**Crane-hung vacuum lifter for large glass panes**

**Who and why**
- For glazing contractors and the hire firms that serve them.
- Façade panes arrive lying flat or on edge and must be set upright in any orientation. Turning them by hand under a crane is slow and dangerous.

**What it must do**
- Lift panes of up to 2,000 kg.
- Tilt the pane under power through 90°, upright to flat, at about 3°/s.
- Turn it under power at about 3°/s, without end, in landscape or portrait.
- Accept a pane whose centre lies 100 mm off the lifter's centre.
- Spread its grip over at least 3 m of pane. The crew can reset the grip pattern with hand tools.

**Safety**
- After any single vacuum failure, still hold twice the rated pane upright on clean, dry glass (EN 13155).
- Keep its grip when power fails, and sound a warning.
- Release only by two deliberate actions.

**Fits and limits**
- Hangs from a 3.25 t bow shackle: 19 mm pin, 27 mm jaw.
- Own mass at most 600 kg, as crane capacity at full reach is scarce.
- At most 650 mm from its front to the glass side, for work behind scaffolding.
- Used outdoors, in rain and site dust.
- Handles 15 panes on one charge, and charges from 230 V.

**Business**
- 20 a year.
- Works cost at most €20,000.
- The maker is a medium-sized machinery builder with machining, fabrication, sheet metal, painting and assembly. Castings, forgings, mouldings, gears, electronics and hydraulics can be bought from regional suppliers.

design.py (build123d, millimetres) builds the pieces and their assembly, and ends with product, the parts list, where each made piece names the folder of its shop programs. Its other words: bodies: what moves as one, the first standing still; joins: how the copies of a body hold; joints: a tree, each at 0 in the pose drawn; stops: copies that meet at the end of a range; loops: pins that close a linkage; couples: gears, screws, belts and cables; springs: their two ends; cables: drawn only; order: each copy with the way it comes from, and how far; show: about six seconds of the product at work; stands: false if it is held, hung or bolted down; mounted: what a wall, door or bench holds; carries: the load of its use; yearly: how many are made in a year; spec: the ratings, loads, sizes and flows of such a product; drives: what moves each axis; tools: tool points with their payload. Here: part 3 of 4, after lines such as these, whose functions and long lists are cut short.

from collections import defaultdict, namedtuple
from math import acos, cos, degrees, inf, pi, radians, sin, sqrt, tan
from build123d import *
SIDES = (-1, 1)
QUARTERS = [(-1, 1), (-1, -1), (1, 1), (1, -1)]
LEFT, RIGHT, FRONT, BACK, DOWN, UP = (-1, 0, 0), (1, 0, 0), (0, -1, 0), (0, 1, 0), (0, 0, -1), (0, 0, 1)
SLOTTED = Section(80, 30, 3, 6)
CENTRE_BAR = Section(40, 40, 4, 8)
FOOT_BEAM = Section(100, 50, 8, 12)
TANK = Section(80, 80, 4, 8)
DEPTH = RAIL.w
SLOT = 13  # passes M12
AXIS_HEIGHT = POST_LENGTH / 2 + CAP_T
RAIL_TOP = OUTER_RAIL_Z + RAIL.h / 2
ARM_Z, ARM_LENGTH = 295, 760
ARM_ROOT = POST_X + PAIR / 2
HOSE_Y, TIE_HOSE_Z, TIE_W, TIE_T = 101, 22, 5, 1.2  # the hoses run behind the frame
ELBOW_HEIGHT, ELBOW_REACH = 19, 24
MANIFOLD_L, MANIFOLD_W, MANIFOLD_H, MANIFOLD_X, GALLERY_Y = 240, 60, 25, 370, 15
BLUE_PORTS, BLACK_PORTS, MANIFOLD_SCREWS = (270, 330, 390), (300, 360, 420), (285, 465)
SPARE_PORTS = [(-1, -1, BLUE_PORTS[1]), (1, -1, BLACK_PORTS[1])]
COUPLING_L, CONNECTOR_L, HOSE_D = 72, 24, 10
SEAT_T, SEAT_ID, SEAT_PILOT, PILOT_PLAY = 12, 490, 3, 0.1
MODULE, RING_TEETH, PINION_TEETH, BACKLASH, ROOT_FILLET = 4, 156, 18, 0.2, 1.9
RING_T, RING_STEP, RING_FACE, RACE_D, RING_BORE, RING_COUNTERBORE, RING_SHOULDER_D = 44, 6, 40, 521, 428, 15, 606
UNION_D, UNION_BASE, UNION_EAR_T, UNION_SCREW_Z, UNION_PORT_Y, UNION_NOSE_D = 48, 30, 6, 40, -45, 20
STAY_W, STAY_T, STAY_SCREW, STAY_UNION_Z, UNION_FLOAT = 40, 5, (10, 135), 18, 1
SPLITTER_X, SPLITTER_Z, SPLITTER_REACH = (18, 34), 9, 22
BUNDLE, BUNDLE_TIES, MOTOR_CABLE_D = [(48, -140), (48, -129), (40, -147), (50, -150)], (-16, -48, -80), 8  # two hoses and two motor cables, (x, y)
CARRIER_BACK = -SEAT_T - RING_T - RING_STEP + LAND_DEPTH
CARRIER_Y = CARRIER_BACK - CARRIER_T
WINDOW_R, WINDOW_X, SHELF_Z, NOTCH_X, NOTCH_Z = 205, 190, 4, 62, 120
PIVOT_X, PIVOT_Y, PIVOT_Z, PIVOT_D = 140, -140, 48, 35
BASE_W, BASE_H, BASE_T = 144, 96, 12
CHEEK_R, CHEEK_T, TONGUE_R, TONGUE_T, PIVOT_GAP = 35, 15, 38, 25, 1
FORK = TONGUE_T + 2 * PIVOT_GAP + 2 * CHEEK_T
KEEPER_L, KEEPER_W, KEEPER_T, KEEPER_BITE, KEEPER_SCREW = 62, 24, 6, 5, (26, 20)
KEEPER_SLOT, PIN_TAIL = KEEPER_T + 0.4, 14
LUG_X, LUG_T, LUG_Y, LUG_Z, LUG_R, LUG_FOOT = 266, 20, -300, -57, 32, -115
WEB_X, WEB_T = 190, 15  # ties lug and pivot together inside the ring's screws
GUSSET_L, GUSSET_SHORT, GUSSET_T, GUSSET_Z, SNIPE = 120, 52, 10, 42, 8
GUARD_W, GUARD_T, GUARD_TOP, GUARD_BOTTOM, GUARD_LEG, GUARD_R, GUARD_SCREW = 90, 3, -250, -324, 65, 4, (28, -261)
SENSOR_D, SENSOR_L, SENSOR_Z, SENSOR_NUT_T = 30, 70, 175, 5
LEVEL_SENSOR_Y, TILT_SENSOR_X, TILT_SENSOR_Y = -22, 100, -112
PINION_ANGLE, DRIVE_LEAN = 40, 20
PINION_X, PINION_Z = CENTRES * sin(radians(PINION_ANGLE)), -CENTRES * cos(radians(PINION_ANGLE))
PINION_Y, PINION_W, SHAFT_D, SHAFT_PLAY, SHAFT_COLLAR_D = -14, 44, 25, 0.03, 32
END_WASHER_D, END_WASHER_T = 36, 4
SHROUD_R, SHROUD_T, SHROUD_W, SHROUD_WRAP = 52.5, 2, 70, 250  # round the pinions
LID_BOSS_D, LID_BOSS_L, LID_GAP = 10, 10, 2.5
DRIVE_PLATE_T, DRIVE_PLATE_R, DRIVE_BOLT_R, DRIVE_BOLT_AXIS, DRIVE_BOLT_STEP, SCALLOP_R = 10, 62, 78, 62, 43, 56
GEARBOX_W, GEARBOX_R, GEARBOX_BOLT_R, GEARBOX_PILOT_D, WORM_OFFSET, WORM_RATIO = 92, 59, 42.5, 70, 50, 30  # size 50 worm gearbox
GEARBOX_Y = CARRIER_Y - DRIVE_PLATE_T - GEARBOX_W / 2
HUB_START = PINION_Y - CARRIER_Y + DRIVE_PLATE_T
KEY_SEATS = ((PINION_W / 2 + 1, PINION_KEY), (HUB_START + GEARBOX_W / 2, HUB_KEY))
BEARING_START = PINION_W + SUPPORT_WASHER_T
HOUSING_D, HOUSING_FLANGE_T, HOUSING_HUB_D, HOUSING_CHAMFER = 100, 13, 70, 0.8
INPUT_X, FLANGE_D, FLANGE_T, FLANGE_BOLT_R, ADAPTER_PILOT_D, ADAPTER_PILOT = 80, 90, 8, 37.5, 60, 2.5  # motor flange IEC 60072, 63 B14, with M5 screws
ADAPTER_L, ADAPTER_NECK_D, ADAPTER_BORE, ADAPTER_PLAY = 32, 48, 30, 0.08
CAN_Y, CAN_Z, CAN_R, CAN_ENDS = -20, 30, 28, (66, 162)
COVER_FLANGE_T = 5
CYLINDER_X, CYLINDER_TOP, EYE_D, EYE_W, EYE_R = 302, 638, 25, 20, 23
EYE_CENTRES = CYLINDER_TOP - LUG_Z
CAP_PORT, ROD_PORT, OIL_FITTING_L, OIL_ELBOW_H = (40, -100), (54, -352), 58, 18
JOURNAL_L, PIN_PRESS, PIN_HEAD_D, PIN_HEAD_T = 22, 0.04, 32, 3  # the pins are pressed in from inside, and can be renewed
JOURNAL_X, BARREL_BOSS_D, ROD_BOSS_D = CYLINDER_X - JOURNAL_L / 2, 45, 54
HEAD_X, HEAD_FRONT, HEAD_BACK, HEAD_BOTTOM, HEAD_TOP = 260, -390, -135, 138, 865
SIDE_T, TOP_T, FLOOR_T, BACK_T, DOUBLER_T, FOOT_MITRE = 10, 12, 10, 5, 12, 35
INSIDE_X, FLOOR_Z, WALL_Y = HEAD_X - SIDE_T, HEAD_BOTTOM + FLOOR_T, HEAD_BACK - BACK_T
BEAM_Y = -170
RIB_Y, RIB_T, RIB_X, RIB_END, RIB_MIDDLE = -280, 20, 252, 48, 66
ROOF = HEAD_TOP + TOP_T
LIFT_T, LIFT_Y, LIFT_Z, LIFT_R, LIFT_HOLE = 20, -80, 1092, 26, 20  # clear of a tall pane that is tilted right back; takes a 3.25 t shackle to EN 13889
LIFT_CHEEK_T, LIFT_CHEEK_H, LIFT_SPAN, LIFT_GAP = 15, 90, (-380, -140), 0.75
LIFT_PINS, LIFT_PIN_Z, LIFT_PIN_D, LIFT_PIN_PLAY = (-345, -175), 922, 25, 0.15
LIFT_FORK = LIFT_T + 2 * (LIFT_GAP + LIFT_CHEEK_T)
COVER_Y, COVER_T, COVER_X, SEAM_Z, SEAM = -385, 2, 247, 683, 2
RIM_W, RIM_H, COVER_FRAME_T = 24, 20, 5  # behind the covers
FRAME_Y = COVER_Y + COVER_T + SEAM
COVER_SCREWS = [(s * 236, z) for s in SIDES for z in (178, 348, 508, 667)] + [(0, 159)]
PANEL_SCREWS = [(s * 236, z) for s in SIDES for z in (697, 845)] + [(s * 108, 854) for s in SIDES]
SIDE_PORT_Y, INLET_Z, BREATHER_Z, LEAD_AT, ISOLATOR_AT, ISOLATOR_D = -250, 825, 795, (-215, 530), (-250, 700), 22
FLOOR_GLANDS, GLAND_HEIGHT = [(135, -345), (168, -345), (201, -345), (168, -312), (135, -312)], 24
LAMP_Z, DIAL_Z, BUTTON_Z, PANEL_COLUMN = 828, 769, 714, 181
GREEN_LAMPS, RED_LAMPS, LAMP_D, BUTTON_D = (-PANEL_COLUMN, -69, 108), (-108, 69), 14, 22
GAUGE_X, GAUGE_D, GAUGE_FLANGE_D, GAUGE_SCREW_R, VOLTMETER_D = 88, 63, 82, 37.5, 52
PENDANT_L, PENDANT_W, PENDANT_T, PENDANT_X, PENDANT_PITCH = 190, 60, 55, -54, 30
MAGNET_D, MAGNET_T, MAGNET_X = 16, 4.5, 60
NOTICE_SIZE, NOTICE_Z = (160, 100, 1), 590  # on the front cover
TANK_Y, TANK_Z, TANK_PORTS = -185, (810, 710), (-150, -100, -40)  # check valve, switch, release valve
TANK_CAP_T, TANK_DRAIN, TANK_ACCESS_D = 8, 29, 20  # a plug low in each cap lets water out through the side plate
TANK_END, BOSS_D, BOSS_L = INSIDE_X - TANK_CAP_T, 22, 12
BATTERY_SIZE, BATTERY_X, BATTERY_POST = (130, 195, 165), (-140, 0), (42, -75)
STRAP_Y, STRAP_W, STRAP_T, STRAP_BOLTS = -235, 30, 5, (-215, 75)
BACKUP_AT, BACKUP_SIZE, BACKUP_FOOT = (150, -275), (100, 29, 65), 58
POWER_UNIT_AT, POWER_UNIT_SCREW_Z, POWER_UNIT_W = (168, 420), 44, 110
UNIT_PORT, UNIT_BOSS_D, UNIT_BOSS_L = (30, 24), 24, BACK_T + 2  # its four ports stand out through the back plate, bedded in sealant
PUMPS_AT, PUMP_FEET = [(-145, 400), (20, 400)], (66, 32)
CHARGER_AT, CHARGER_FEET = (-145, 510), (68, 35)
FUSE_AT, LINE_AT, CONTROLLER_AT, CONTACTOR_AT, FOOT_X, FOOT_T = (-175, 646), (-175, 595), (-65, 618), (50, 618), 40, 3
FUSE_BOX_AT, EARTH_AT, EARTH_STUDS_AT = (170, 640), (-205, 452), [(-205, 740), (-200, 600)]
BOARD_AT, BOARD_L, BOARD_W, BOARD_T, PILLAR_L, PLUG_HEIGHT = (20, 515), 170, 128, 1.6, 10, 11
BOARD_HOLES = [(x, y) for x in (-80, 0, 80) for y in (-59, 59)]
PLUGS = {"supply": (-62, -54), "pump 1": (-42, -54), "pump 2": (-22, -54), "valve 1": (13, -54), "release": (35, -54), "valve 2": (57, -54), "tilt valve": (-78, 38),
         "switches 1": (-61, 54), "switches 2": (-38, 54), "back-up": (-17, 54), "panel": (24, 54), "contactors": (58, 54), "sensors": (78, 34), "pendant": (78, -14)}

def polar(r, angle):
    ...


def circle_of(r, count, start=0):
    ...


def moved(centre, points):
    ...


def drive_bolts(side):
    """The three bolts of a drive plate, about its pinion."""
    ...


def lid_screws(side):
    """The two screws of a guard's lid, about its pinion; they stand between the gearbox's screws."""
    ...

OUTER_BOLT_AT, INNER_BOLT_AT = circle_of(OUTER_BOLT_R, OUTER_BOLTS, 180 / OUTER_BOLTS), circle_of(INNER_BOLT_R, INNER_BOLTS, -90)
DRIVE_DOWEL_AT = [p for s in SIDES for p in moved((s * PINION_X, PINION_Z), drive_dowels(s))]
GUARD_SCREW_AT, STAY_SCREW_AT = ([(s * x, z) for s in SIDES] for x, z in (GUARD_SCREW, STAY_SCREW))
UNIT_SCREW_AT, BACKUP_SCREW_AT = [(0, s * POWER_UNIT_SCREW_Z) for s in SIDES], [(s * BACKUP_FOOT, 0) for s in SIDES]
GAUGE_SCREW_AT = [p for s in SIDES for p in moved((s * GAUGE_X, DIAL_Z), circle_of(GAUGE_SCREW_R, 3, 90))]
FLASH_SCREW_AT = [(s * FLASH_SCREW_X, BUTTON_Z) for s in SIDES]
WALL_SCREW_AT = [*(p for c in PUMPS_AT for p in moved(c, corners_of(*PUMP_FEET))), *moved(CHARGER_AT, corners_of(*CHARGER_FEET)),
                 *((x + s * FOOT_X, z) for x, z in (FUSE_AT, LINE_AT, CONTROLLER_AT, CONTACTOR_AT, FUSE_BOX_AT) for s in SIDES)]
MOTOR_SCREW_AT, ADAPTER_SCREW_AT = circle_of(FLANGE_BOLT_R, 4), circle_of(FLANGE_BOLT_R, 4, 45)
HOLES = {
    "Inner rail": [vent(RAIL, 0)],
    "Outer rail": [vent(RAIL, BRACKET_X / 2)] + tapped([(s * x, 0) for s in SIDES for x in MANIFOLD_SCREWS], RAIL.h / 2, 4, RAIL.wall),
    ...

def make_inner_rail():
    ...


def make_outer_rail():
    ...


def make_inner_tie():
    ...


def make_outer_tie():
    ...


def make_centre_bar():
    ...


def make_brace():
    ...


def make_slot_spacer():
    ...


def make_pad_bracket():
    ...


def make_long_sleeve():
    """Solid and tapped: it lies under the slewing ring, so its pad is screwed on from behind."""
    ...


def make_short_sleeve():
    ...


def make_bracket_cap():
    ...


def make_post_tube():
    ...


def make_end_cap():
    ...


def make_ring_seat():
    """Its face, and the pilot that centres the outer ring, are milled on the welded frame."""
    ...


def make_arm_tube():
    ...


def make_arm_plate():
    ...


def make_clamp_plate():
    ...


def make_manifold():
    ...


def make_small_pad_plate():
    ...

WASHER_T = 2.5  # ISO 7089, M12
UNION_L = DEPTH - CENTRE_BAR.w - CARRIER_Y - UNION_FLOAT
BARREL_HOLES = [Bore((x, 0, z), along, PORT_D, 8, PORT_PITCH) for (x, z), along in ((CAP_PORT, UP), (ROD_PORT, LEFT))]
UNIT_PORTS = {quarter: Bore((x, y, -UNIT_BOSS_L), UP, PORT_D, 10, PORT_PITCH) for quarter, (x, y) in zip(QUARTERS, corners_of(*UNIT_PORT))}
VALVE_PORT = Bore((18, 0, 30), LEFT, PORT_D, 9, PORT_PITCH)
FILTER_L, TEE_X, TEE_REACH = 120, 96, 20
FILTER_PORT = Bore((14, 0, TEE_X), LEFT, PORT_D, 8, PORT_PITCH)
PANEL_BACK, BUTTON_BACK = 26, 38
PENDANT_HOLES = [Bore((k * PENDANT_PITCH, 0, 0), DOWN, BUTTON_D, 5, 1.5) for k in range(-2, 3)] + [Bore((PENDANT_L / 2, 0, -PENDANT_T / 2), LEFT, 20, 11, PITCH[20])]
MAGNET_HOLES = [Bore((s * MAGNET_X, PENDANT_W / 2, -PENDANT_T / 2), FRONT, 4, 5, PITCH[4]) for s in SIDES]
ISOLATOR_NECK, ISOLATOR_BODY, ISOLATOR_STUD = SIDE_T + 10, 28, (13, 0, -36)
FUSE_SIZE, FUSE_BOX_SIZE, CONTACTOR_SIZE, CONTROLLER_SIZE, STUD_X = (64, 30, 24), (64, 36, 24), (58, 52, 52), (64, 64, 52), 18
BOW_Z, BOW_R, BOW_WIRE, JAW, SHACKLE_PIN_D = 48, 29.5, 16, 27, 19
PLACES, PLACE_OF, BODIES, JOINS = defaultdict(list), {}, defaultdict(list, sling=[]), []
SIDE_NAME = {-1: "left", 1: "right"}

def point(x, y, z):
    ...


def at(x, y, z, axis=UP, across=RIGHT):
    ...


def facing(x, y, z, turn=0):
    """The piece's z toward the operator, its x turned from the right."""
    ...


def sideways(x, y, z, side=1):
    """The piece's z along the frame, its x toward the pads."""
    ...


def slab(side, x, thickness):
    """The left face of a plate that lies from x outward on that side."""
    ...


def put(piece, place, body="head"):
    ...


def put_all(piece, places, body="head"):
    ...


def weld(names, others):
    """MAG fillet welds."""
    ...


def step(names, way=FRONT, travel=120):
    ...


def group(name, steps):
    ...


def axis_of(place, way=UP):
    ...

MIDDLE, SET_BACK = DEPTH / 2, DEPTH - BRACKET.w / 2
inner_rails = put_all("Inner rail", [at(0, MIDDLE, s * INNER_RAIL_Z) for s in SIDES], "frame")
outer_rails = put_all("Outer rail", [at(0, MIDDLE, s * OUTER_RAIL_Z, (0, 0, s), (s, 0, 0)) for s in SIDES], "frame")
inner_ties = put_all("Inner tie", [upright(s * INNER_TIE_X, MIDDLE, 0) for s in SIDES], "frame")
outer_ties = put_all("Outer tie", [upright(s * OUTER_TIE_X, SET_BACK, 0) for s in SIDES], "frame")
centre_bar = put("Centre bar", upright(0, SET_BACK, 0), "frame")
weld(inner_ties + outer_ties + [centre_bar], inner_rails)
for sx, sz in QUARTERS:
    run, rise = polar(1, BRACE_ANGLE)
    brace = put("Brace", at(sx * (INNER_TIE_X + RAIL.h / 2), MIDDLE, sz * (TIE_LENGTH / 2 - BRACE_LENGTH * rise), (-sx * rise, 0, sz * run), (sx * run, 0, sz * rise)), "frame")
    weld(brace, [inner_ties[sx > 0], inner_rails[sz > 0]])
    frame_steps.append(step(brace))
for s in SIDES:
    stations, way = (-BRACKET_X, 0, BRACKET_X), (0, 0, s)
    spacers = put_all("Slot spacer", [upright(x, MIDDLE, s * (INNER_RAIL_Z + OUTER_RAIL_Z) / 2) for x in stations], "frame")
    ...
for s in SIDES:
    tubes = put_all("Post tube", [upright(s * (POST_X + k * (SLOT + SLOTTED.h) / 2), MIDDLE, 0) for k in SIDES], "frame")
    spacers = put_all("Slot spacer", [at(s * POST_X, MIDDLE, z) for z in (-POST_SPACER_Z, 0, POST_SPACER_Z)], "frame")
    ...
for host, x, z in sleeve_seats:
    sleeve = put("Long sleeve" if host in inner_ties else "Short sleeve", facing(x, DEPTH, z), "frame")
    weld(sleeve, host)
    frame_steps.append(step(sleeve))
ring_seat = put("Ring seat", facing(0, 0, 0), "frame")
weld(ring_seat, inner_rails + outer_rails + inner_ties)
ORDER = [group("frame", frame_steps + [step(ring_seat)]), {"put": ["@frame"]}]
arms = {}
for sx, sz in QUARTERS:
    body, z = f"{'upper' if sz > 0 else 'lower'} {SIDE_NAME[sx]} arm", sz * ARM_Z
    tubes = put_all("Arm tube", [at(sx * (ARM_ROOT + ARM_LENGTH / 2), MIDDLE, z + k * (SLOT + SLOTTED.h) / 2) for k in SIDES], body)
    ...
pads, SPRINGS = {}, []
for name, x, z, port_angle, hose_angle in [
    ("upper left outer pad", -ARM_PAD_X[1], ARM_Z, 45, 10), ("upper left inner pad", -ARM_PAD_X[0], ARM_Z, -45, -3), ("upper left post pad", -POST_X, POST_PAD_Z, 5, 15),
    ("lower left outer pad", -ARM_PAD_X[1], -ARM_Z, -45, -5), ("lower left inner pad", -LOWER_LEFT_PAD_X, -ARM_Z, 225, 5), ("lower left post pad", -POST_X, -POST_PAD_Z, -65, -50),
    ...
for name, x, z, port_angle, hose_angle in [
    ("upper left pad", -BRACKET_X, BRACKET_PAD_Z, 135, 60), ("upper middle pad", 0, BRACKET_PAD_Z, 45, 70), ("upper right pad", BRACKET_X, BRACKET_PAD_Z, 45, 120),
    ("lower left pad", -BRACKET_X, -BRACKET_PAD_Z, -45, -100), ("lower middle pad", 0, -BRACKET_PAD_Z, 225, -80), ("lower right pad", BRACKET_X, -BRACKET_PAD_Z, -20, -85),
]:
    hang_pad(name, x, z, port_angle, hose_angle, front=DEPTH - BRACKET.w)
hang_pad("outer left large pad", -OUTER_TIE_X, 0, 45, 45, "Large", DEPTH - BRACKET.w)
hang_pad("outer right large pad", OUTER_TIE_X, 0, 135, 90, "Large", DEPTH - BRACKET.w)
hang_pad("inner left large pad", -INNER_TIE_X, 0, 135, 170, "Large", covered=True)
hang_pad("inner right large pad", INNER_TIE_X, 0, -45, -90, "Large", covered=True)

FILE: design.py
# Cable ties hold the long hoses to the arms: the arm, its upper or lower tube, and the distance from the middle
for quarter, edge, x in [((-1, 1), 1, 1085), ((-1, -1), -1, 1050), *(((1, sz), -sz, x) for sz in SIDES for x in (1040, 1450))]:
    arm, (sx, sz) = arms[quarter], quarter
    tie = put("Cable tie", sideways(sx * x, MIDDLE, sz * ARM_Z + edge * (SLOT + SLOTTED.h) / 2, edge), arm["body"])
    JOINS.append([tie, arm["tubes"][edge > 0], "tie"])
    ORDER.append({"put": [tie], "in_place": "tied"})

# Manifolds on the outer rails; a coupling for each of the 22 pads, and a plug in each of the two spare ports
couplings, inlets = {}, {}

for sx, sz in QUARTERS:
    place = at(sx * MANIFOLD_X, MIDDLE, sz * (RAIL_TOP + MANIFOLD_H / 2), (0, 0, sz), (sx, 0, 0))
    manifold = put("Manifold", place, "frame")
    screws = put_all("Manifold screw", [place * Pos(x - MANIFOLD_X, 0, MANIFOLD_H / 2) for x in MANIFOLD_SCREWS], "frame")
    plugs = put_all("Port plug", [place * Pos(MANIFOLD_L / 2, s * GALLERY_Y, 0) * Rot(0, 90, 0) for s in SIDES], "frame")
    for colour, y, ports in (("blue", GALLERY_Y, BLUE_PORTS), ("black", -GALLERY_Y, BLACK_PORTS)):
        inlets[sx, sz, colour] = put("Push-in connector", place * Pos(-MANIFOLD_L / 2, y, 0) * Rot(0, -90, 0), "frame")
        for x in ports:
            couplings[sx, sz, x] = put("Port plug" if (sx, sz, x) in SPARE_PORTS else "Quick coupling", place * Pos(x - MANIFOLD_X, y, MANIFOLD_H / 2), "frame")
    name = f"manifold {len(PLACES['Manifold'])}"
    ORDER += [group(name, [{"put": [manifold]}, step(plugs, (sx, 0, 0), 30), step([inlets[sx, sz, c] for c in ("blue", "black")], (-sx, 0, 0), 30)]), step("@" + name),
              step(screws, (0, 0, sz), 40), step([couplings[sx, sz, x] for x in BLUE_PORTS + BLACK_PORTS], (0, 0, sz), 30)]

# Rotary union on the centre bar
place = facing(0, DEPTH - CENTRE_BAR.w, 0)
spindle, union = put("Union spindle", place, "frame"), put("Union housing", place, "carrier")
screws = put_all("Union screw, thread lock", [place * Pos(0, s * UNION_SCREW_Z, UNION_EAR_T) for s in SIDES], "frame")
splitters = {s: put("Splitter", sideways(s * CENTRE_BAR.h / 2, DEPTH - CENTRE_BAR.w - UNION_BASE / 2, 0, s), "frame") for s in SIDES}
union_elbows = {s: put("Push-in elbow", at(s * UNION_D / 2, UNION_PORT_Y, 0, (s, 0, 0), DOWN), "carrier") for s in SIDES}
dogs = put_all("Screw M5x8, thread lock", [place * Pos(0, s * STAY_UNION_Z, UNION_L) for s in SIDES], "carrier")
ORDER += [group("union", [{"put": [spindle, union]}, step(dogs), *(step([splitters[s], union_elbows[s]], (s, 0, 0), 30) for s in SIDES)]), step("@union", FRONT, 160), step(screws)]

# Slewing ring. Its screws are class 10.9 with thread lock, on bare faces: M10 at 65 N m, M12 at 120 N m.
# The worst M12 is preloaded to 50 kN, and sees 51 kN at the rated load and 60 kN at twice that
place = facing(0, -SEAT_T, 0)
outer_ring, inner_ring = put("Slewing outer ring", place, "frame"), put("Slewing inner ring", place, "carrier")
screws = put_all("Outer ring screw", [place * Pos(x, y, RING_T - RING_COUNTERBORE) for x, y in OUTER_BOLT_AT], "frame")
ORDER += [step([outer_ring, inner_ring]), step(screws)]

# Carrier weldment
carrier = put("Carrier plate", facing(0, CARRIER_BACK, 0), "carrier")
carrier_steps, rod_pins = [{"put": [carrier]}], {}
for s in SIDES:
    base = put("Pivot base", facing(s * PIVOT_X, CARRIER_Y, SHELF_Z + BASE_H / 2), "carrier")
    cheeks = put_all("Pivot cheek", [sideways(slab(s, x, CHEEK_T), PIVOT_Y, PIVOT_Z) for x in (PIVOT_X - FORK / 2, PIVOT_X + FORK / 2 - CHEEK_T)], "carrier")
    lug, web = put("Cylinder lug", sideways(slab(s, LUG_X, LUG_T), LUG_Y, 0), "carrier"), put("Carrier web", sideways(slab(s, WEB_X, WEB_T), CARRIER_Y, 0), "carrier")
    gussets = put_all("Lug gusset", [at(s * LUG_X, CARRIER_Y, LUG_Z + k * GUSSET_Z - s * GUSSET_T / 2, (0, 0, s), (-s, 0, 0)) for k in SIDES], "carrier")
    rod_boss, rod_pins[s] = (put(piece, sideways(s * x, LUG_Y, LUG_Z, s), "carrier") for piece, x in (("Rod boss", LUG_X + LUG_T), ("Rod pin", LUG_X)))
    weld(base, [carrier, web, *cheeks])
    weld([lug, web], [carrier, *gussets])
    weld(gussets, carrier)
    weld(rod_boss, lug)
    JOINS += [[rod_pins[s], seat, "press"] for seat in (lug, rod_boss)]
    carrier_steps += [step(base), step(cheeks), step([lug, web]), step(gussets), step(rod_boss, (s, 0, 0), 40)]
# The dowels, m6 in H7, are pressed in to a stop sleeve while the carrier's back lies on the anvil
dowels = put_all("Drive dowel", [at(x, CARRIER_Y - DRIVE_PLATE_T, z, BACK) for x, z in DRIVE_DOWEL_AT], "carrier")
JOINS += [[dowel, carrier, "press"] for dowel in dowels]
level_sensor = put("Inductive sensor", facing(0, LEVEL_SENSOR_Y, SENSOR_Z), "carrier")
sensor_nuts = put_all("Sensor nut", [facing(0, CARRIER_Y, SENSOR_Z), at(0, CARRIER_BACK, SENSOR_Z, BACK)], "carrier")
carrier_steps += [*(step(rod_pins[s], (-s, 0, 0), 60) for s in SIDES), step(dowels), step(level_sensor), step(sensor_nuts[0]), step(sensor_nuts[1], BACK)]
screws = put_all("Inner ring screw", [facing(x, CARRIER_Y, z) for x, z in INNER_BOLT_AT], "carrier")
stay = put("Union stay", facing(0, CARRIER_Y, 0), "carrier")
stay_screws = put_all("Screw M6x12", [facing(x, CARRIER_Y - STAY_T, z) for x, z in STAY_SCREW_AT], "carrier")
guard = put("Gear guard", facing(0, CARRIER_Y, 0), "carrier")
guard_screws = put_all("Screw M6x12", [facing(x, CARRIER_Y - GUARD_T, z) for x, z in GUARD_SCREW_AT], "carrier")
ORDER += [group("carrier", carrier_steps), step("@carrier"), step(screws), step([stay, guard]), step(stay_screws + guard_screws)]

# Rotation drives: gear motor, worm gearbox, pinion
Drive = namedtuple("Drive", "motor motor_shaft worm wheel pinion")
drives = {}
for s in SIDES:
    name, x = SIDE_NAME[s], s * PINION_X
    pinion_body, worm_body = f"{name} pinion", f"{name} worm"
    bearing = s * PINION_ANGLE - 90
    mesh = bearing + 180 + 180 / PINION_TEETH - (-bearing % (360 / RING_TEETH)) * RING_TEETH / PINION_TEETH
    run, drop = polar(1, DRIVE_LEAN)
    box_place, shaft_place = at(x, GEARBOX_Y, PINION_Z, (0, -s, 0), (-s * run, 0, -drop)), facing(x, PINION_Y, PINION_Z, mesh)
    worm_place = box_place * Plane((INPUT_X, WORM_OFFSET, 0), x_dir=FRONT, z_dir=RIGHT).location
    inward = axis_of(worm_place)
    plate, lid = (put(piece, facing(x, back, PINION_Z) if s < 0 else at(x, back - t, PINION_Z, BACK, LEFT), "carrier")
                  for piece, back, t in (("Drive plate", CARRIER_Y, DRIVE_PLATE_T), ("Guard lid", CARRIER_Y + SHROUD_W + SHROUD_T, SHROUD_T)))
    shroud = put("Pinion guard", facing(x, CARRIER_Y + SHROUD_W, PINION_Z, bearing - SHROUD_WRAP / 2), "carrier")
    lid_seats = [at(u, CARRIER_Y + SHROUD_W, v, BACK) for u, v in moved((x, PINION_Z), lid_screws(s))]
    bosses = put_all("Guard boss", [p * Pos(0, 0, -LID_BOSS_L) for p in lid_seats], "carrier")
    screws = put_all("Screw M5x8, thread lock", [p * Pos(0, 0, SHROUD_T) for p in lid_seats], "carrier")
    weld(shroud, [plate, *bosses])
    case, worm = put("Gearbox case", box_place, "carrier"), put("Gearbox worm", worm_place, worm_body)
    wheel = put("Gearbox wheel", shaft_place * Pos(0, 0, HUB_START + GEARBOX_W / 2), pinion_body)
    bolt_circle = moved((x, PINION_Z), circle_of(GEARBOX_BOLT_R, 4, s * DRIVE_LEAN))
    housing = put("Bearing housing", at(x, CARRIER_Y, PINION_Z, BACK) * Rot(0, 0, -s * (DRIVE_LEAN + 45)), "carrier")
    # Housing, plate and gearbox meet on bare faces. Their screws, with thread lock, are drawn to 23 N m once the shaft has lined the gearbox up with the bearing
    case_screws = put_all("Gearbox screw", [at(u, CARRIER_Y + HOUSING_FLANGE_T, v, BACK) for u, v in bolt_circle], "carrier")
    shaft, pinion = put("Pinion shaft", shaft_place, pinion_body), put("Pinion", shaft_place, pinion_body)
    rings = [put(piece, shaft_place * Pos(0, 0, BEARING_START), body) for piece, body in (("Bearing inner ring", pinion_body), ("Bearing outer ring", "carrier"))]
    support = put("Support washer", shaft_place * Pos(0, 0, PINION_W), pinion_body)
    JOINS.append([rings[0], shaft, "press"])
    keys = [put(piece, shaft_place * Pos(0, 0, z), pinion_body) for piece, (z, _) in zip(("Pinion key", "Hub key"), KEY_SEATS)]
    ends = [shaft_place * Rot(180, 0, 0), shaft_place * Pos(0, 0, HUB_START + GEARBOX_W)]
    washers, end_screws = put_all("End washer", ends, pinion_body), put_all("End screw, thread lock", [p * Pos(0, 0, END_WASHER_T) for p in ends], pinion_body)
    cover = put("Shaft cover", facing(x, GEARBOX_Y - GEARBOX_W / 2, PINION_Z, s * DRIVE_LEAN), "carrier")
    cover_screws = put_all("Shaft cover screw, thread lock", [facing(u, GEARBOX_Y - GEARBOX_W / 2 - COVER_FLANGE_T, v) for u, v in bolt_circle], "carrier")
    adapter, motor_place = put("Motor adapter", worm_place, "carrier"), worm_place * Pos(0, 0, ADAPTER_L)
    motor, can, motor_shaft = (put(piece, motor_place, body) for piece, body in (("Gear motor", "carrier"), ("Gear motor can", "carrier"), ("Gear motor shaft", worm_body)))
    motor_screws = put_all("Motor screw, thread lock", [motor_place * Pos(u, v, FLANGE_T) for u, v in MOTOR_SCREW_AT], "carrier")
    adapter_screws = put_all("Adapter screw", [worm_place * Pos(u, v, FLANGE_T) for u, v in ADAPTER_SCREW_AT], "carrier")
    adapter_nuts = put_all("Adapter nut", [worm_place * Pos(u, v, -FLANGE_T) * Rot(180, 0, 0) for u, v in ADAPTER_SCREW_AT], "carrier")
    seats = [facing(u, CARRIER_Y - DRIVE_PLATE_T, v) for u, v in moved((x, PINION_Z), drive_bolts(s))]
    bolt_washers, bolts = put_all("Washer M12", seats, "carrier"), put_all("Drive bolt", [p * Pos(0, 0, WASHER_T) for p in seats], "carrier")
    out = polar(4 * MODULE, bearing)  # the drive slides into mesh from outside, then onto its dowels
    ORDER += [
        group(f"{name} shaft", [{"put": [shaft]}, step(rings, BACK), step(support, BACK), step(keys, axis_of(shaft_place, RIGHT), 20)]),
        group(f"{name} plate", [{"put": [plate]}, step(shroud, BACK), step(bosses, BACK)]),
        group(f"{name} drive", [{"put": [case, wheel, worm]}, step(f"@{name} plate", BACK), step(housing, BACK), step(f"@{name} shaft", BACK, 180), step(case_screws, BACK),
                                step(pinion, BACK), step(washers[0], BACK), step(end_screws[0], BACK), step(washers[1]), step(end_screws[1]),
                                step(lid, BACK), step(screws, BACK), step(cover), step(cover_screws),
                                step(adapter, inward), step(adapter_screws, inward), step(adapter_nuts, axis_of(worm_place, DOWN), 9.5),
                                step([motor, can, motor_shaft], inward), step(motor_screws, inward)]),
        {"put": [f"@{name} drive"], "path": [[0, -DRIVE_PLATE_T - 2, 0], [out[0], 0, out[1]], [0, -200, 0]]}, step(bolt_washers), step(bolts)]
    drives[s] = Drive(motor, motor_shaft, worm, wheel, pinion)

# Head weldment
floor, cradle = put("Floor plate", at(0, 0, HEAD_BOTTOM)), put("Battery cradle", at(0, 0, FLOOR_Z))
sides = [put(f"{SIDE_NAME[s].title()} side plate", sideways(slab(s, INSIDE_X, SIDE_T), 0, 0)) for s in SIDES]
tanks = put_all("Vacuum tank", [at(0, TANK_Y, z, (0, 0, s), (s, 0, 0)) for z, s in zip(TANK_Z, (1, -1))])
top, back = put("Top plate", at(0, 0, HEAD_TOP)), put("Back plate", facing(0, HEAD_BACK, 0))
cover_frame = put("Cover frame", facing(0, FRAME_Y + COVER_FRAME_T, 0))
beam = put("Foot beam", at(0, BEAM_Y, HEAD_BOTTOM - FOOT_BEAM.h / 2))
tongue_places = [at(s * PIVOT_X + TONGUE_T / 2, PIVOT_Y, PIVOT_Z, LEFT, UP) for s in SIDES]
tongues, bushes = put_all("Pivot tongue", tongue_places), put_all("Pivot bush", tongue_places)
doublers = put_all("Side doubler", [sideways(slab(s, HEAD_X, DOUBLER_T), LUG_Y, CYLINDER_TOP) for s in SIDES])
barrel_bosses, barrel_pins = (put_all(piece, [sideways(s * x, LUG_Y, CYLINDER_TOP, s) for s in SIDES]) for piece, x in (("Barrel boss", HEAD_X + DOUBLER_T), ("Barrel pin", INSIDE_X)))
rib = put("Roof rib", facing(0, RIB_Y + RIB_T / 2, ROOF))
cheeks = put_all("Eye cheek", [sideways(slab(s, LIFT_T / 2 + LIFT_GAP, LIFT_CHEEK_T), 0, 0) for s in SIDES])
weld(sides, [floor, top, back, cover_frame])
for tank, z, s in zip(tanks, TANK_Z, (1, -1)):
    caps = put_all("Tank cap", [at(k * TANK_END, TANK_Y, z, (k, 0, 0), UP) for k in SIDES])
    bosses = put_all("Tank boss", [facing(s * x, TANK_Y - TANK.w / 2, z) for x in TANK_PORTS])
    weld(tank, caps + bosses)
    for cap, side in zip(caps, sides):
        weld(cap, side)
    ORDER.append(group(tank.lower(), [{"put": [tank]}, step(caps, UP), step(bosses)]))
weld([floor, top], [back, cover_frame])
weld(beam, [floor, *tongues])
weld(cradle, floor)
weld(rib, [top, *cheeks])
weld(cheeks, top)
for side, doubler, barrel_boss, pin, tongue, bush in zip(sides, doublers, barrel_bosses, barrel_pins, tongues, bushes):
    weld(doubler, [side, barrel_boss])
    JOINS += [[bush, tongue, "press"], *([pin, seat, "press"] for seat in (side, doubler, barrel_boss))]
head_weld_steps = [{"put": [floor]}, step([cradle, *sides], UP), *(step("@" + tank.lower(), BACK) for tank in tanks), step(top, UP), step(back, BACK), step(cover_frame), step(beam, DOWN), step(tongues, DOWN),
                   step(doublers, UP), *(step(name, (s, 0, 0), 40) for s, name in zip(SIDES, barrel_bosses)), step(rib, UP), step(cheeks, UP)]
head_steps = [{"put": ["@head weldment"]}, step(bushes, RIGHT, 40), *({"put": [pin], "path": [[-s * 90, 0, 0], [0, -200, 0]]} for s, pin in zip(SIDES, barrel_pins))]
head_steps += [step(put_all("Drain plug", [sideways(s * INSIDE_X, TANK_Y, z - TANK_DRAIN, s) for z in TANK_Z]), (s, 0, 0), 30) for s in SIDES]


# Equipment on the back wall
def on_wall(x, z, lift=0):
    return facing(x, WALL_Y - lift, z)


backup = put("Back-up battery", at(*BACKUP_AT, FLOOR_Z))
backup_screws = put_all("Screw M5x8, nylon patch", [at(x, y, FLOOR_Z + FOOT_T) for x, y in moved(BACKUP_AT, BACKUP_SCREW_AT)])
tilt_sensor = put("Inductive sensor", facing(TILT_SENSOR_X, TILT_SENSOR_Y, SENSOR_Z, 90))
sensor_nuts = put_all("Sensor nut", [on_wall(TILT_SENSOR_X, SENSOR_Z), at(TILT_SENSOR_X, HEAD_BACK, SENSOR_Z, BACK)])
head_steps += [*({"put": [name], "path": [[0, -60, 0], [0, 0, 2 * RIM_H], [0, -220, 0]]} for name in (tilt_sensor, sensor_nuts[0])), step(sensor_nuts[1], BACK, 40),
               {"put": [backup], "path": [[0, 0, RIM_H + 2], [0, -200, 0]]}, step(backup_screws, UP, 30)]
power_unit = put("Power unit", on_wall(*POWER_UNIT_AT))
unit_screws = put_all("Power unit screw, thread lock", [at(x, HEAD_BACK, z, BACK) for x, z in moved(POWER_UNIT_AT, UNIT_SCREW_AT)])
unit_elbows = {(s, k): put("Oil elbow", at(POWER_UNIT_AT[0] + port.at[0], WALL_Y + UNIT_BOSS_L, POWER_UNIT_AT[1] + port.at[1], BACK, (s, 0, 0))) for (s, k), port in UNIT_PORTS.items()}
pumps = put_all("Vacuum pump", [on_wall(*c) for c in PUMPS_AT])
charger, fuse, fuse_box, line_contactor, controller, contactor, earth_tag = (put(piece, on_wall(*c)) for piece, c in (
    ("Charger", CHARGER_AT), ("Main fuse", FUSE_AT), ("Fuse box", FUSE_BOX_AT), ("Line contactor", LINE_AT), ("Rotation controller", CONTROLLER_AT), ("Pump contactor", CONTACTOR_AT), ("Earth tag", EARTH_AT)))
wall_screws = put_all("Screw M5x8, thread lock", [on_wall(x, z, FOOT_T) for x, z in WALL_SCREW_AT + [EARTH_AT]])
pillars = put_all("Board pillar", [on_wall(x, z) for x, z in moved(BOARD_AT, BOARD_HOLES)])
board = put("Relay board", on_wall(*BOARD_AT, PILLAR_L))
board_screws = put_all("Screw M3x6", [on_wall(x, z, PILLAR_L + BOARD_T) for x, z in moved(BOARD_AT, BOARD_HOLES)])
head_steps += [step([power_unit, *pumps, charger, fuse, fuse_box, line_contactor, controller, contactor, earth_tag, *pillars], FRONT, 320), step(unit_screws, BACK), step(board, FRONT, 320), step(wall_screws + board_screws, FRONT, 320)]
head_steps.append(step(unit_elbows.values(), BACK, 30))

# Each tank carries its check valve, its pump's switch, and its release valve with the filter and the warning switch
Circuit = namedtuple("Circuit", "check switch valve filter warning")
circuits = []
for z, s in zip(TANK_Z, (1, -1)):
    ports = [facing(s * x, TANK_Y - TANK.w / 2 - BOSS_L, z, turn) for x, turn in zip(TANK_PORTS, (-90, 0, 90 - 90 * s))]
    check, switch, valve = (put(piece, place) for piece, place in zip(("Check valve", "Vacuum switch", "Release valve"), ports))
    place = at(s * (TANK_PORTS[2] + VALVE_PORT.at[0]), TANK_Y - TANK.w / 2 - BOSS_L - VALVE_PORT.at[2], z, (s, 0, 0), DOWN)
    line_filter, warning = put("Line filter", place), put("Warning switch", place * Plane(FILTER_PORT.at, x_dir=(0, -s, 0), z_dir=RIGHT).location)
    ORDER.append(group(line_filter.lower(), [{"put": [line_filter]}, step(warning, DOWN, 20)]))
    head_steps += [step([check, switch, valve], FRONT, 220), {"put": ["@" + line_filter.lower()], "path": [[s * 10, 0, 0], [0, -220, 0]]}]
    circuits.append(Circuit(check, switch, valve, line_filter, warning))

# Ways through the walls
inlet, lead_gland = put("Mains inlet", sideways(-HEAD_X, SIDE_PORT_Y, INLET_Z, -1)), put("Cable gland", sideways(HEAD_X, *LEAD_AT))
breather = put("Breather", sideways(HEAD_X, SIDE_PORT_Y, BREATHER_Z))
isolator = put("Isolator", at(INSIDE_X, *ISOLATOR_AT, RIGHT, UP))
isolator_nut = put("Panel nut M22", sideways(HEAD_X, *ISOLATOR_AT))
floor_glands = put_all("Cable gland", [at(x, y, HEAD_BOTTOM, DOWN) for x, y in FLOOR_GLANDS])
head_steps.insert(1, {"put": [isolator], "path": [[-60, 0, 0], [0, -40, 0], [-30, 0, 0], [0, -180, 0]]})
head_steps += [step(inlet, LEFT, 40), step([lead_gland, breather, isolator_nut], RIGHT, 70), step(floor_glands, DOWN, 30)]

# Batteries under a strap. Its bolts are drawn to 2 N m only, and lock by a nylon patch (DIN 267-28), as a liquid lock cracks ABS cases
batteries = put_all("Battery", [at(x, WALL_Y - BATTERY_SIZE[1] / 2, FLOOR_Z) for x in BATTERY_X])
strap = put("Battery strap", at(0, STRAP_Y, FLOOR_Z + BATTERY_SIZE[2]))
strap_bolts = put_all("Strap bolt, nylon patch", [at(x, STRAP_Y, FLOOR_Z + BATTERY_SIZE[2] + STRAP_T) for x in STRAP_BOLTS])
head_steps += [{"put": batteries, "path": [[0, 0, RIM_H + 2], [0, -320, 0]]}, {"put": [strap], "path": [[10, 0, 20], [0, -200, 0]]}, {"put": strap_bolts, "path": [[0, 0, 185], [0, -200, 0]]}]


# Gauge panel and cover
def on_panel(x, z, lift=0):
    return facing(x, COVER_Y - lift, z)


panel, cover = put("Gauge panel", facing(0, COVER_Y + COVER_T, 0)), put("Front cover", facing(0, COVER_Y + COVER_T, 0))
fitted = [*(("Green lamp", x, LAMP_Z, LAMP_D) for x in GREEN_LAMPS), *(("Red lamp", x, LAMP_Z, LAMP_D) for x in RED_LAMPS),
          ("Release button", -PANEL_COLUMN, DIAL_Z, LAMP_D), ("Test button", PANEL_COLUMN, BUTTON_Z, LAMP_D), ("Main switch", -PANEL_COLUMN, BUTTON_Z, BUTTON_D),
          ("Buzzer", PANEL_COLUMN, LAMP_Z, BUTTON_D), ("Voltmeter", PANEL_COLUMN, DIAL_Z, VOLTMETER_D)]
devices = [put(piece, on_panel(x, z)) for piece, x, z, _ in fitted]
device_nuts = [put(f"Panel nut M{d}", at(x, COVER_Y + COVER_T, z, BACK)) for _, x, z, d in fitted]
on_key, flash, lens = (put(piece, on_panel(x, BUTTON_Z)) for piece, x in (("On key", -PANEL_COLUMN), ("Flash base", 0), ("Flash lens", 0)))
gauges = put_all("Gauge case", [on_panel(s * GAUGE_X, DIAL_Z) for s in SIDES])
dials = put_all("Gauge dial", [on_panel(s * GAUGE_X, DIAL_Z) for s in SIDES])
needles = put_all("Gauge needle", [on_panel(s * GAUGE_X, DIAL_Z, 2) * Rot(0, 0, -45) for s in SIDES])
small_screws = put_all("Screw M3x8", [on_panel(x, z, 2) for x, z in GAUGE_SCREW_AT]) + put_all("Screw M3x12", [on_panel(x, z, 6) for x, z in FLASH_SCREW_AT])
small_nuts = put_all("Nut M3, thread lock", [at(x, COVER_Y + COVER_T, z, BACK) for x, z in GAUGE_SCREW_AT + FLASH_SCREW_AT])
earth_studs = put_all("Earth stud", [at(x, COVER_Y + COVER_T, z, BACK) for x, z in EARTH_STUDS_AT])
JOINS += [[*pair, "weld"] for pair in zip(earth_studs, (panel, cover))]  # stud welds
cover_gasket, seam_gasket = put("Cover gasket", facing(0, FRAME_Y, 0)), put("Seam gasket", at(0, 0, SEAM_Z - SEAM / 2))
notice = put("Notice plate", on_panel(0, NOTICE_Z))
JOINS += [[cover_gasket, cover_frame, "glue"], [seam_gasket, cover, "glue"], [notice, cover, "glue"]]
head_steps.append(step(cover_gasket))
cover_screws = put_all("Cover screw", [on_panel(x, z) for x, z in PANEL_SCREWS + COVER_SCREWS])
panel_steps = [{"put": [panel]}, step(earth_studs[0], BACK), step([name for name in devices if name != "Main switch-1"]), step(["Main switch-1", on_key]), step([flash, lens]), *(step(unit) for unit in zip(gauges, dials, needles)),
               step(device_nuts, BACK), step(small_screws), step(small_nuts, BACK)]
ORDER += [group("head weldment", head_weld_steps), group("head", head_steps), step("@head", FRONT, 200)]

# Tilt pins and cylinders
cylinders = {}
for s in SIDES:
    name, outward, inward = SIDE_NAME[s], (s, 0, 0), (-s, 0, 0)
    place = sideways(s * (PIVOT_X + FORK / 2), PIVOT_Y, PIVOT_Z, -s)
    pin, keeper = put("Pivot pin", place, "carrier"), put("Keeper plate", place * Pos(0, 0, FORK), "carrier")
    nipple = put("Grease nipple", place * Pos(0, 0, FORK + PIN_TAIL), "carrier")
    keeper_screws = put_all("Keeper screw, thread lock", [place * Pos(KEEPER_SCREW[0], k * KEEPER_SCREW[1], FORK + KEEPER_T) for k in SIDES], "carrier")
    place = at(s * CYLINDER_X, LUG_Y, CYLINDER_TOP, UP, outward)
    barrel, piston_rod, rod_eye = put("Cylinder barrel", place, f"{name} barrel"), put("Cylinder rod", place, f"{name} rod"), put("Rod eye", place * Pos(0, 0, -EYE_CENTRES), f"{name} rod")
    fittings = [put(piece, place * Plane(port.at, x_dir=across, z_dir=-Vector(port.along)).location, f"{name} barrel") for piece, port, across in zip(("Oil fitting", "Oil elbow"), BARREL_HOLES, (RIGHT, UP))]
    ends = [(sideways(s * (JOURNAL_X + JOURNAL_L), LUG_Y, z, s), body) for z, body in ((CYLINDER_TOP, "head"), (LUG_Z, "carrier"))]
    washers, end_screws = [put("End washer", p, body) for p, body in ends], [put("End screw, thread lock", p * Pos(0, 0, END_WASHER_T), body) for p, body in ends]
    ORDER += [group(f"{name} pin", [{"put": [pin]}, step(nipple, inward, 10), step(keeper, BACK, 20)]), step(f"@{name} pin", inward, 60), step(keeper_screws, inward, 30),
              group(f"{name} cylinder", [{"put": [barrel, piston_rod]}, step(rod_eye, DOWN, 40), step(fittings[0], DOWN, 20), step(fittings[1], outward, 20)]),
              step(f"@{name} cylinder", outward, 60), step(washers, outward, 30), step(end_screws, outward, 40)]
    cylinders[s] = barrel, piston_rod, fittings
ORDER += [group("panel", panel_steps), step("@panel"), group("cover", [{"put": [cover]}, step(earth_studs[1], BACK), step(seam_gasket, UP, 20), step(notice)]), step("@cover"), step(cover_screws)]

# Pendant, parked under the cabinet on its magnets
place = facing(PENDANT_X, COVER_Y, HEAD_BOTTOM - MAGNET_T - PENDANT_W / 2)
pendant = put("Pendant box", place)
buttons = [put(piece, place * Pos(bore.at) * Rot(0, 0, turn)) for piece, bore, turn in zip(("Black button", "White button", "Axis selector", "Stop button", "Grip selector"), PENDANT_HOLES, (0, 0, 45, 0, 135))]
pendant_gland = put("Cable gland", place * Pos(PENDANT_HOLES[-1].at) * Rot(0, 90, 0))
magnets = put_all("Pot magnet", [place * Pos(bore.at) * Rot(-90, 0, 0) for bore in MAGNET_HOLES])
JOINS += [[magnet, floor, "magnet"] for magnet in magnets]
ORDER += [group("pendant", [{"put": [pendant]}, step(magnets, UP, 20), step(buttons), step(pendant_gland, RIGHT, 30)]), step("@pendant")]

# Lifting eye, shackle and sling
eye = put("Lifting eye", sideways(-LIFT_T / 2, 0, 0))
seats = [sideways(-LIFT_FORK / 2, y, LIFT_PIN_Z) for y in LIFT_PINS]

ends = [p * Pos(HOLES["Eye pin"][0].at) for p in seats]
eye_pins, washers, end_screws = put_all("Eye pin", seats), put_all("End washer", ends), put_all("End screw, thread lock", [p * Pos(0, 0, END_WASHER_T) for p in ends])
bow, sling = put("Shackle bow", at(0, LIFT_Y, LIFT_Z), "shackle"), put("Sling", at(0, LIFT_Y, LIFT_Z), "sling")
shackle_bolt, shackle_nut = (put(piece, sideways(s * (JAW / 2 + BOW_WIRE), LIFT_Y, LIFT_Z, s), "shackle") for piece, s in (("Shackle bolt", -1), ("Shackle nut", 1)))
split_pin = put("Split pin", PLACE_OF[shackle_bolt], "shackle")
ORDER += [step(eye, UP), step(eye_pins, LEFT), step(washers, RIGHT), step(end_screws, RIGHT), step(bow, UP), step(shackle_bolt, LEFT), step(shackle_nut, RIGHT),
          step(split_pin, BACK, 40), {"put": [sling], "in_place": "tied"}]
ORDER.append({"put": put_all("Hose tie", [at(0, 0, z) for z in BUNDLE_TIES], "carrier"), "in_place": "tied"})


# ---------------------------------------------------------------- hoses and cables
CABLES = []
FINISH = {"blue": "#1f7fd0 plastic", "black": "black rubber", "red": "red plastic", "grey": "#9a9c9e plastic", "earth": "#8fb82a plastic", "white": "white plastic"}
BODY_OF = {name: body for body, names in BODIES.items() for name in names}


def spot(copy, local=(0, 0, 0)):
    """A point of a copy, with the body that carries it."""
    x, y, z = (PLACE_OF[copy] * Pos(local)).position
    return x, y, z - AXIS_HEIGHT, BODY_OF[copy]


def leaving(copy, local, way=UP, run=50):
    """A terminal, and the first corner of the lead that leaves it."""
    return [spot(copy, local), spot(copy, Vector(local) + Vector(way) * run)]


def course(d, corners, body="head", radius=inf):
    """A way through corners (x, y, z, body), each rounded by the radius, or as widely as its neighbours allow."""
    places, bodies = [Vector(point(*c[:3])) for c in corners], [c[3] if len(c) > 3 else body for c in corners]
    legs = [b - a for a, b in zip(places, places[1:])]
    turns = [0, *(tan(radians(a.get_angle(b)) / 2) + 1e-6 for a, b in zip(legs, legs[1:])), 0]
    room = [leg.length / (a + b) for leg, a, b in zip(legs, turns, turns[1:])]
    through = [(bodies[0], places[0], legs[0])]
    for k in range(1, len(legs)):
        cut = turns[k] * min(radius, room[k - 1], room[k])
        before, after = legs[k - 1].normalized(), legs[k].normalized()
        start, end = places[k] - before * cut, places[k] + after * cut
        crown = (start + end) / 2 + (places[k] - (start + end) / 2) / (1 + sqrt(1 + turns[k] ** 2))
        through += [(bodies[k], start, before), (bodies[k], crown, before + after), (bodies[k], end, after)]
    through.append((bodies[-1], places[-1], legs[-1]))
    kept = through[:1]
    for mark in through[1:-1]:
        if min((mark[1] - kept[-1][1]).length, (mark[1] - places[-1]).length) > d:
            kept.append(mark)
    return kept + through[-1:]


def coiled(marks, r, pitch):
    """A helix about a way, in thirds of a turn."""
    spine = Edge.make_spline([p for _, p, _ in marks], [way for *_, way in marks])
    count, turns = 3 * round(spine.length / pitch), []
    for k in range(1, count):
        frame = Plane(spine @ (k / count), x_dir=(spine % (k / count)).cross(Vector(BACK)), z_dir=spine % (k / count))
        (x, y), size = polar(1, 120 * k), r * min(1, k / 3, (count - k) / 3)
        turns.append((marks[0][0], frame.from_local_coords((size * x, size * y, 0)), (frame.y_dir * x - frame.x_dir * y) * size + frame.z_dir * pitch / (2 * pi)))
    return turns


def cable(d, colour, marks):
    CABLES.append({"d": d, "finish": FINISH[colour], "through": [[body, [round(v, 1) for v in p], [round(v, 3) for v in way.normalized()]] for body, p, way in marks]})


def lay(d, colour, corners, body="head", radius=inf):
    cable(d, colour, course(d, corners, body, radius))


# From the couplings to the pads, behind the frame: quarter, port, height of the first loop, corners (x, z)
PAD_HOSES = {
    "upper left outer pad": (-1, 1, 390, 545, [(-600, 605), (-810, 515), (-1030, 338), (-1140, 338), (-1380, 385)]),
    "upper left post pad": (-1, 1, 330, 505, [(-520, 520)]),
    "outer left large pad": (-1, 1, 300, 520, [(-480, 545), (-630, 490), (-650, 200)]),
    "upper left pad": (-1, 1, 420, 495, [(-530, 520)]),
    "upper left inner pad": (-1, 1, 360, 470, [(-470, 470), (-470, 235), (-900, 228)]),
    "inner left large pad": (-1, 1, 270, 460, [(-450, 460), (-480, 280), (-565, 160), (-490, -30), (-420, 60)]),
    "lower middle pad": (-1, -1, 300, 600, [(-28, -610)]),
    "lower left pad": (-1, -1, 270, 565, [(-495, -570)]),
    "lower left inner pad": (-1, -1, 390, 565, [(-650, -590), (-800, -395), (-930, -385), (-1150, -345)]),
    "lower left post pad": (-1, -1, 360, 490, [(-560, -530), (-765, -580)]),
    "lower left outer pad": (-1, -1, 420, 505, [(-710, -565), (-810, -372), (-1000, -338), (-1100, -338), (-1300, -392)]),
    "upper right pad": (1, 1, 390, 600, [(490, 600)]),
    "upper right post pad": (1, 1, 300, 505, [(520, 520), (660, 490)]),
    "upper right outer pad": (1, 1, 360, 500, [(560, 550), (720, 460), (770, 232), (1000, 254), (1490, 252)]),
    "upper right inner pad": (1, 1, 330, 470, [(470, 470), (470, 235), (900, 222), (1090, 245), (1170, 195)]),
    "outer right large pad": (1, 1, 420, 490, [(640, 480), (738, 380)]),
    "upper middle pad": (1, 1, 270, 520, [(105, 545)]),
    "inner right large pad": (1, -1, 270, 510, [(390, -510), (375, -250)]),
    "lower right outer pad": (1, -1, 300, 520, [(600, -525), (700, -290), (900, -250), (1150, -254), (1400, -252)]),
    "lower right post pad": (1, -1, 330, 570, [(560, -620)]),
    "lower right inner pad": (1, -1, 390, 520, [(770, -545), (750, -245), (1030, -250), (1085, -200)]),
    "lower right pad": (1, -1, 420, 560, [(625, -560)]),
}
for name, (sx, sz, port, loop, corners) in PAD_HOSES.items():
    x, y, z, _ = spot(couplings[sx, sz, port], (0, 0, COUPLING_L))
    outlet, bend = leaving(pads[name].elbow, (ELBOW_REACH, 0, ELBOW_HEIGHT), RIGHT, 30)
    behind = [(u, HOSE_Y, v, arms[sx, sz]["body"] if abs(u) > ARM_ROOT else "frame") for u, v in corners]
    lay(HOSE_D, "blue" if port in BLUE_PORTS else "black", [(x, y, z), (x, y, sz * loop), *behind, bend, outlet], "frame")

# From the rotary union to the manifolds, behind the centre bar
for (sx, sz, colour), inlet_name in inlets.items():
    side, lane = (-1, 92) if colour == "blue" else (1, 103)
    x, y, z, _ = spot(splitters[side], (SPLITTER_REACH, side * sz * SPLITTER_Z, SPLITTER_X[sx == side]))
    end, bend = leaving(inlet_name, (0, 0, CONNECTOR_L), UP, 50)
    lay(HOSE_D, colour, [(x, y, z), (x, lane, z), (x, lane, sz * 70), (sx * 10, lane, sz * 160), (sx * 35, lane, sz * 312), (sx * 110, lane, sz * 312), bend, end], "frame")


def tied(x, y):
    """Straight down through the ties in front of the rotary union."""
    return [(x, y, z) for z in (BUNDLE_TIES[0] + HOSE_D + 1, *BUNDLE_TIES)]


def over_tilt_axis(d, colour, in_head, gland, z, on_carrier, radius):
    """Out through a gland in the floor, and free from there to the carrier: this stretch curls into a U as the carrier tilts."""
    x, y = gland
    cable(d, colour, course(d, [*in_head, (x, y, 300), (x, y, z), (104, -250, z)], "head", radius) + course(d, on_carrier, "carrier", radius))


# In the cabinet: pump to check valve, filter to gauge, and filter through the floor, past the tilt axis, to the union
for pump, circuit, gauge, colour, riser, descent, gland, (u, v), side in zip(
        pumps, circuits, gauges[::-1], ("blue", "black"), ([(-107, -300, 520), (-150, -290, 620), (-150, -274, 680)], [(100, -300, 540), (150, -290, 590)]),
        ([(150, -267, 810), (150, -330, 770), (135, -345, 600)], [(-132, -267, 710), (-132, -345, 640), (168, -345, 520)]), FLOOR_GLANDS, BUNDLE, SIDES):
    lay(HOSE_D, colour, [*leaving(pump, (38, 46, 62), BACK, 40), *riser, *leaving(circuit.check, (ELBOW_REACH, 0, 37), RIGHT, 35)[::-1]])
    lay(6, colour, [*leaving(circuit.filter, (-TEE_REACH, 0, TEE_X), LEFT, 22), *([(82, -308, 852)] if side < 0 else []), *leaving(gauge, (0, 0, -44), DOWN, 28)[::-1]])
    end = spot(union_elbows[side], (ELBOW_REACH, 0, ELBOW_HEIGHT))
    loop = [(u, v, -150), (-52, -60, -150)] if side < 0 else [(u, v, -138), (end[0], end[1], -138)]
    over_tilt_axis(HOSE_D, colour, [spot(circuit.filter, (0, 0, FILTER_L)), *descent], gland, 58 - 6 * side, [*tied(u, v), *loop, end], 50)

# Oil hoses, thermoplastic DN 6 to SAE 100R8 (345 bar, radius 50): ports A to the cap ends and ports B to the rod ends, round the back of the cabinet
for s in SIDES:
    straight, elbow = cylinders[s][2]
    for end, k in ((leaving(straight, (0, 0, OIL_FITTING_L), UP, 64), 1), (leaving(elbow, (OIL_FITTING_L, 0, OIL_ELBOW_H), RIGHT, 60), -1)):
        x, y, z, _ = spot(unit_elbows[s, k], (OIL_FITTING_L, 0, OIL_ELBOW_H))
        lay(11, "black", [(x, y, z), (s * (CYLINDER_X + 50), y, z), *end[::-1]])


# Power and signal wiring; grey leads have two cores or more
def post(k, pole):
    return leaving(batteries[k], (-pole * BATTERY_POST[0], BATTERY_POST[1], BATTERY_SIZE[2] + 12), UP, 45)


def stud(unit, size, x, y=0, run=60):
    return leaving(unit, (x * STUD_X, y * STUD_X, size[2] + 12), UP, run)


def plug(name, run=60, dx=0):
    return leaving(board, (PLUGS[name][0] + dx, PLUGS[name][1], BOARD_T + PLUG_HEIGHT), UP, run)


def wire(d, colour, start, end, via=()):
    lay(d, colour, [*start, *via, *end[::-1]], radius=5 * d)


wire(10, "red", post(0, 1), post(1, 1))
wire(10, "black", post(0, -1), post(1, -1))
wire(10, "red", post(0, 1), stud(fuse, FUSE_SIZE, -1, run=110))
wire(10, "red", stud(fuse, FUSE_SIZE, 1, run=130), leaving(isolator, Vector(ISOLATOR_STUD) + (0, 4, 0), BACK, 55), [(214, -305, 630)])
wire(10, "red", leaving(isolator, Vector(ISOLATOR_STUD) - (30, 0, 0), LEFT, 35), stud(line_contactor, CONTACTOR_SIZE, -1, run=125), [(160, -285, 615)])
wire(10, "red", stud(line_contactor, CONTACTOR_SIZE, 1, run=55), stud(contactor, CONTACTOR_SIZE, 1, run=55))
wire(10, "red", stud(contactor, CONTACTOR_SIZE, -1, run=115), leaving(power_unit, (-18, 165, 118), UP, 60))
wire(10, "black", leaving(power_unit, (18, 165, 118), UP, 75), post(1, -1))
for way, (feed, d, load) in enumerate([(stud(contactor, CONTACTOR_SIZE, 1, run=35), 6, stud(controller, CONTROLLER_SIZE, 1, 1, 30)), (stud(line_contactor, CONTACTOR_SIZE, -1, run=85), 4, plug("supply", 75, -2.5)),
                                       (stud(fuse, FUSE_SIZE, 1, run=150), 4, leaving(charger, (20, -30, 40), UP, 130))], -1):
    wire(6, "red", feed, stud(fuse_box, FUSE_BOX_SIZE, way, 0.5, 55 + 45 * (way > 0)))
    wire(d, "red", stud(fuse_box, FUSE_BOX_SIZE, way, -0.5, 95 + 15 * way), load)
wire(6, "black", stud(controller, CONTROLLER_SIZE, -1, 1, 110), post(0, -1))
wire(4, "black", plug("supply", 120, 2.5), post(0, -1))
wire(4, "black", leaving(charger, (40, -30, 40), UP, 110), post(0, -1))
wire(7, "black", leaving(inlet, (0, 0, -SIDE_T - 6), DOWN, 40), leaving(charger, (-56, 30, 40), UP, 75))
wire(3, "earth", leaving(inlet, (6, 0, -SIDE_T - 6), DOWN, 20), leaving(earth_tag, (-10, 0, FOOT_T), UP, 110))
for earth_stud in earth_studs:  # long enough to set the cover or the panel down
    wire(3, "earth", leaving(earth_stud, (0, 0, 12), UP, 40), leaving(earth_tag, (-10, 0, FOOT_T), UP, 125), [(-222, -340, 380), (-222, -240, 380)])
for k, (pump, circuit) in enumerate(zip(pumps, circuits)):
    wire(5, "grey", plug(f"pump {k + 1}", 110), leaving(pump, (-42, 0, 78), UP, 40))
    wire(4, "grey", plug(f"switches {k + 1}", 175, -6), leaving(circuit.switch, (0, 0, 58), UP, 38))
    wire(4, "grey", plug(f"switches {k + 1}", 160, 4), leaving(circuit.warning, (14, 0, 48), RIGHT, 44))
    wire(4, "grey", plug(f"valve {k + 1}", 150), leaving(circuit.valve, (0, 15 * (2 * k - 1), 68), (0, 2 * k - 1, 0), 40))
    wire(4, "grey", plug("tilt valve", 165, 4 * k - 2), leaving(power_unit, (100 * k - 50, 18, 137), BACK, 45))
for dx, (unit, top) in zip((-10, -2, 8), ((line_contactor, (0, -18, CONTACTOR_SIZE[2])), (contactor, (0, -18, CONTACTOR_SIZE[2])), (controller, (0, 0, CONTROLLER_SIZE[2])))):
    wire(4, "grey", plug("contactors", 70, dx), leaving(unit, top, UP, 30))
wire(4, "grey", plug("back-up", 150), leaving(backup, (-40, 0, BACKUP_SIZE[2]), UP, 60), [(100, -285, 480)])
wire(4, "grey", plug("sensors", 110, 2), leaving(tilt_sensor, (12, 0, SENSOR_L + 4), RIGHT, 40), [(103, -262, 480), (103, -240, 280)])
for k, name in enumerate(sorted([*devices, flash], key=lambda name: spot(name)[0])):
    depth = BUTTON_BACK if name.startswith(("Main", "Buzzer", "Voltmeter")) else PANEL_BACK
    end = leaving(name, (0, 0, -depth), DOWN, 72 - depth)
    wire(4, "grey", plug("release", 190) if name.startswith("Release") else plug("panel", 170, 3 * k - 15), end, [(end[1][0], end[1][1], 650)])

# Gear motors and their brakes: through the floor, past the tilt axis, down the middle, and apart. The level sensor's lead comes the same way
for s, gland, (u, v) in zip(SIDES, FLOOR_GLANDS[3:1:-1], BUNDLE[2:]):
    down = [*tied(u, v), (u, v, -104), (5 * s, -128, -165), (5 * s, -118, -205), *leaving(drives[s].motor, (CAN_ENDS[0], CAN_Y, CAN_Z + CAN_R + 8), RIGHT, 70)[::-1]]
    over_tilt_axis(MOTOR_CABLE_D, "black", [*stud(controller, CONTROLLER_SIZE, s, -1, 120), (*gland, 480)], gland, 36 - 5 * s, down, 40)
up = [(44, -104, 50), (44, -96, 110), *leaving(level_sensor, (12, 0, SENSOR_L + 4), RIGHT, 32)[::-1]]
over_tilt_axis(6, "black", [*plug("sensors", 150, -2), (*FLOOR_GLANDS[4], 480)], FLOOR_GLANDS[4], 76, up, 25)

# Pendant lead, of ten screened cores: out of the right side, down behind the cylinder, and coiled from there to the pendant.
LEAD_D, COIL_R, COIL_PITCH = 7, 8, 9
coil = [(316, -172, 290), (316, -172, -30), (295, -330, -178), (120, -357, -158), (92, -357, 65)]
down = [*plug("pendant", 130), (224, -292, LEAD_AT[1]), (224, *LEAD_AT), (HEAD_X + GLAND_HEIGHT, *LEAD_AT), (318, *LEAD_AT), (300, -180, 460), (300, -180, 380), (316, -172, 330), coil[0]]
into = [coil[-1], *leaving(pendant_gland, (0, 0, -9), UP, 56)[::-1]]
cable(LEAD_D, "grey", course(LEAD_D, down) + coiled(course(LEAD_D, coil), COIL_R, COIL_PITCH) + course(LEAD_D, into))
for k, bore in enumerate(PENDANT_HOLES[:-1]):  # a pair of its cores to each control
    x, s, z = bore.at[0], SIDES[k % 2], 4 - BUTTON_BACK + 6 * (k // 2)
    past = [(72, s * 19, z), (x + 24, s * 19, z), (x + 7, s * 7, z)] if k < 4 else [(x + 18, 0, -PENDANT_T / 2), (x + 10, 0, -PENDANT_T / 2)]
    lay(4, "grey", [spot(pendant, corner) for corner in [(PENDANT_L / 2 - 9, 0, -PENDANT_T / 2), *past]])


def copies(piece, part):
    return [place * part for place in PLACES[piece]]


if __name__ == "__main__":
    assembly = Compound(children=[
        *copies("Inner rail", make_inner_rail()),  # Inner rail
        *copies("Outer rail", make_outer_rail()),  # Outer rail
        *copies("Inner tie", make_inner_tie()),  # Inner tie
        *copies("Outer tie", make_outer_tie()),  # Outer tie
        *copies("Centre bar", make_centre_bar()),  # Centre bar
        *copies("Brace", make_brace()),  # Brace
        *copies("Slot spacer", make_slot_spacer()),  # Slot spacer
        *copies("Pad bracket", make_pad_bracket()),  # Pad bracket
        *copies("Long sleeve", make_long_sleeve()),  # Long sleeve
        *copies("Short sleeve", make_short_sleeve()),  # Short sleeve
        *copies("Bracket cap", make_bracket_cap()),  # Bracket cap
        *copies("Post tube", make_post_tube()),  # Post tube
        *copies("End cap", make_end_cap()),  # End cap
        *copies("Ring seat", make_ring_seat()),  # Ring seat
        *copies("Arm tube", make_arm_tube()),  # Arm tube
        *copies("Arm plate", make_arm_plate()),  # Arm plate
        *copies("Clamp plate", make_clamp_plate()),  # Clamp plate
        *copies("Manifold", make_manifold()),  # Manifold
        *copies("Small pad plate", make_small_pad_plate()),  # Small pad plate
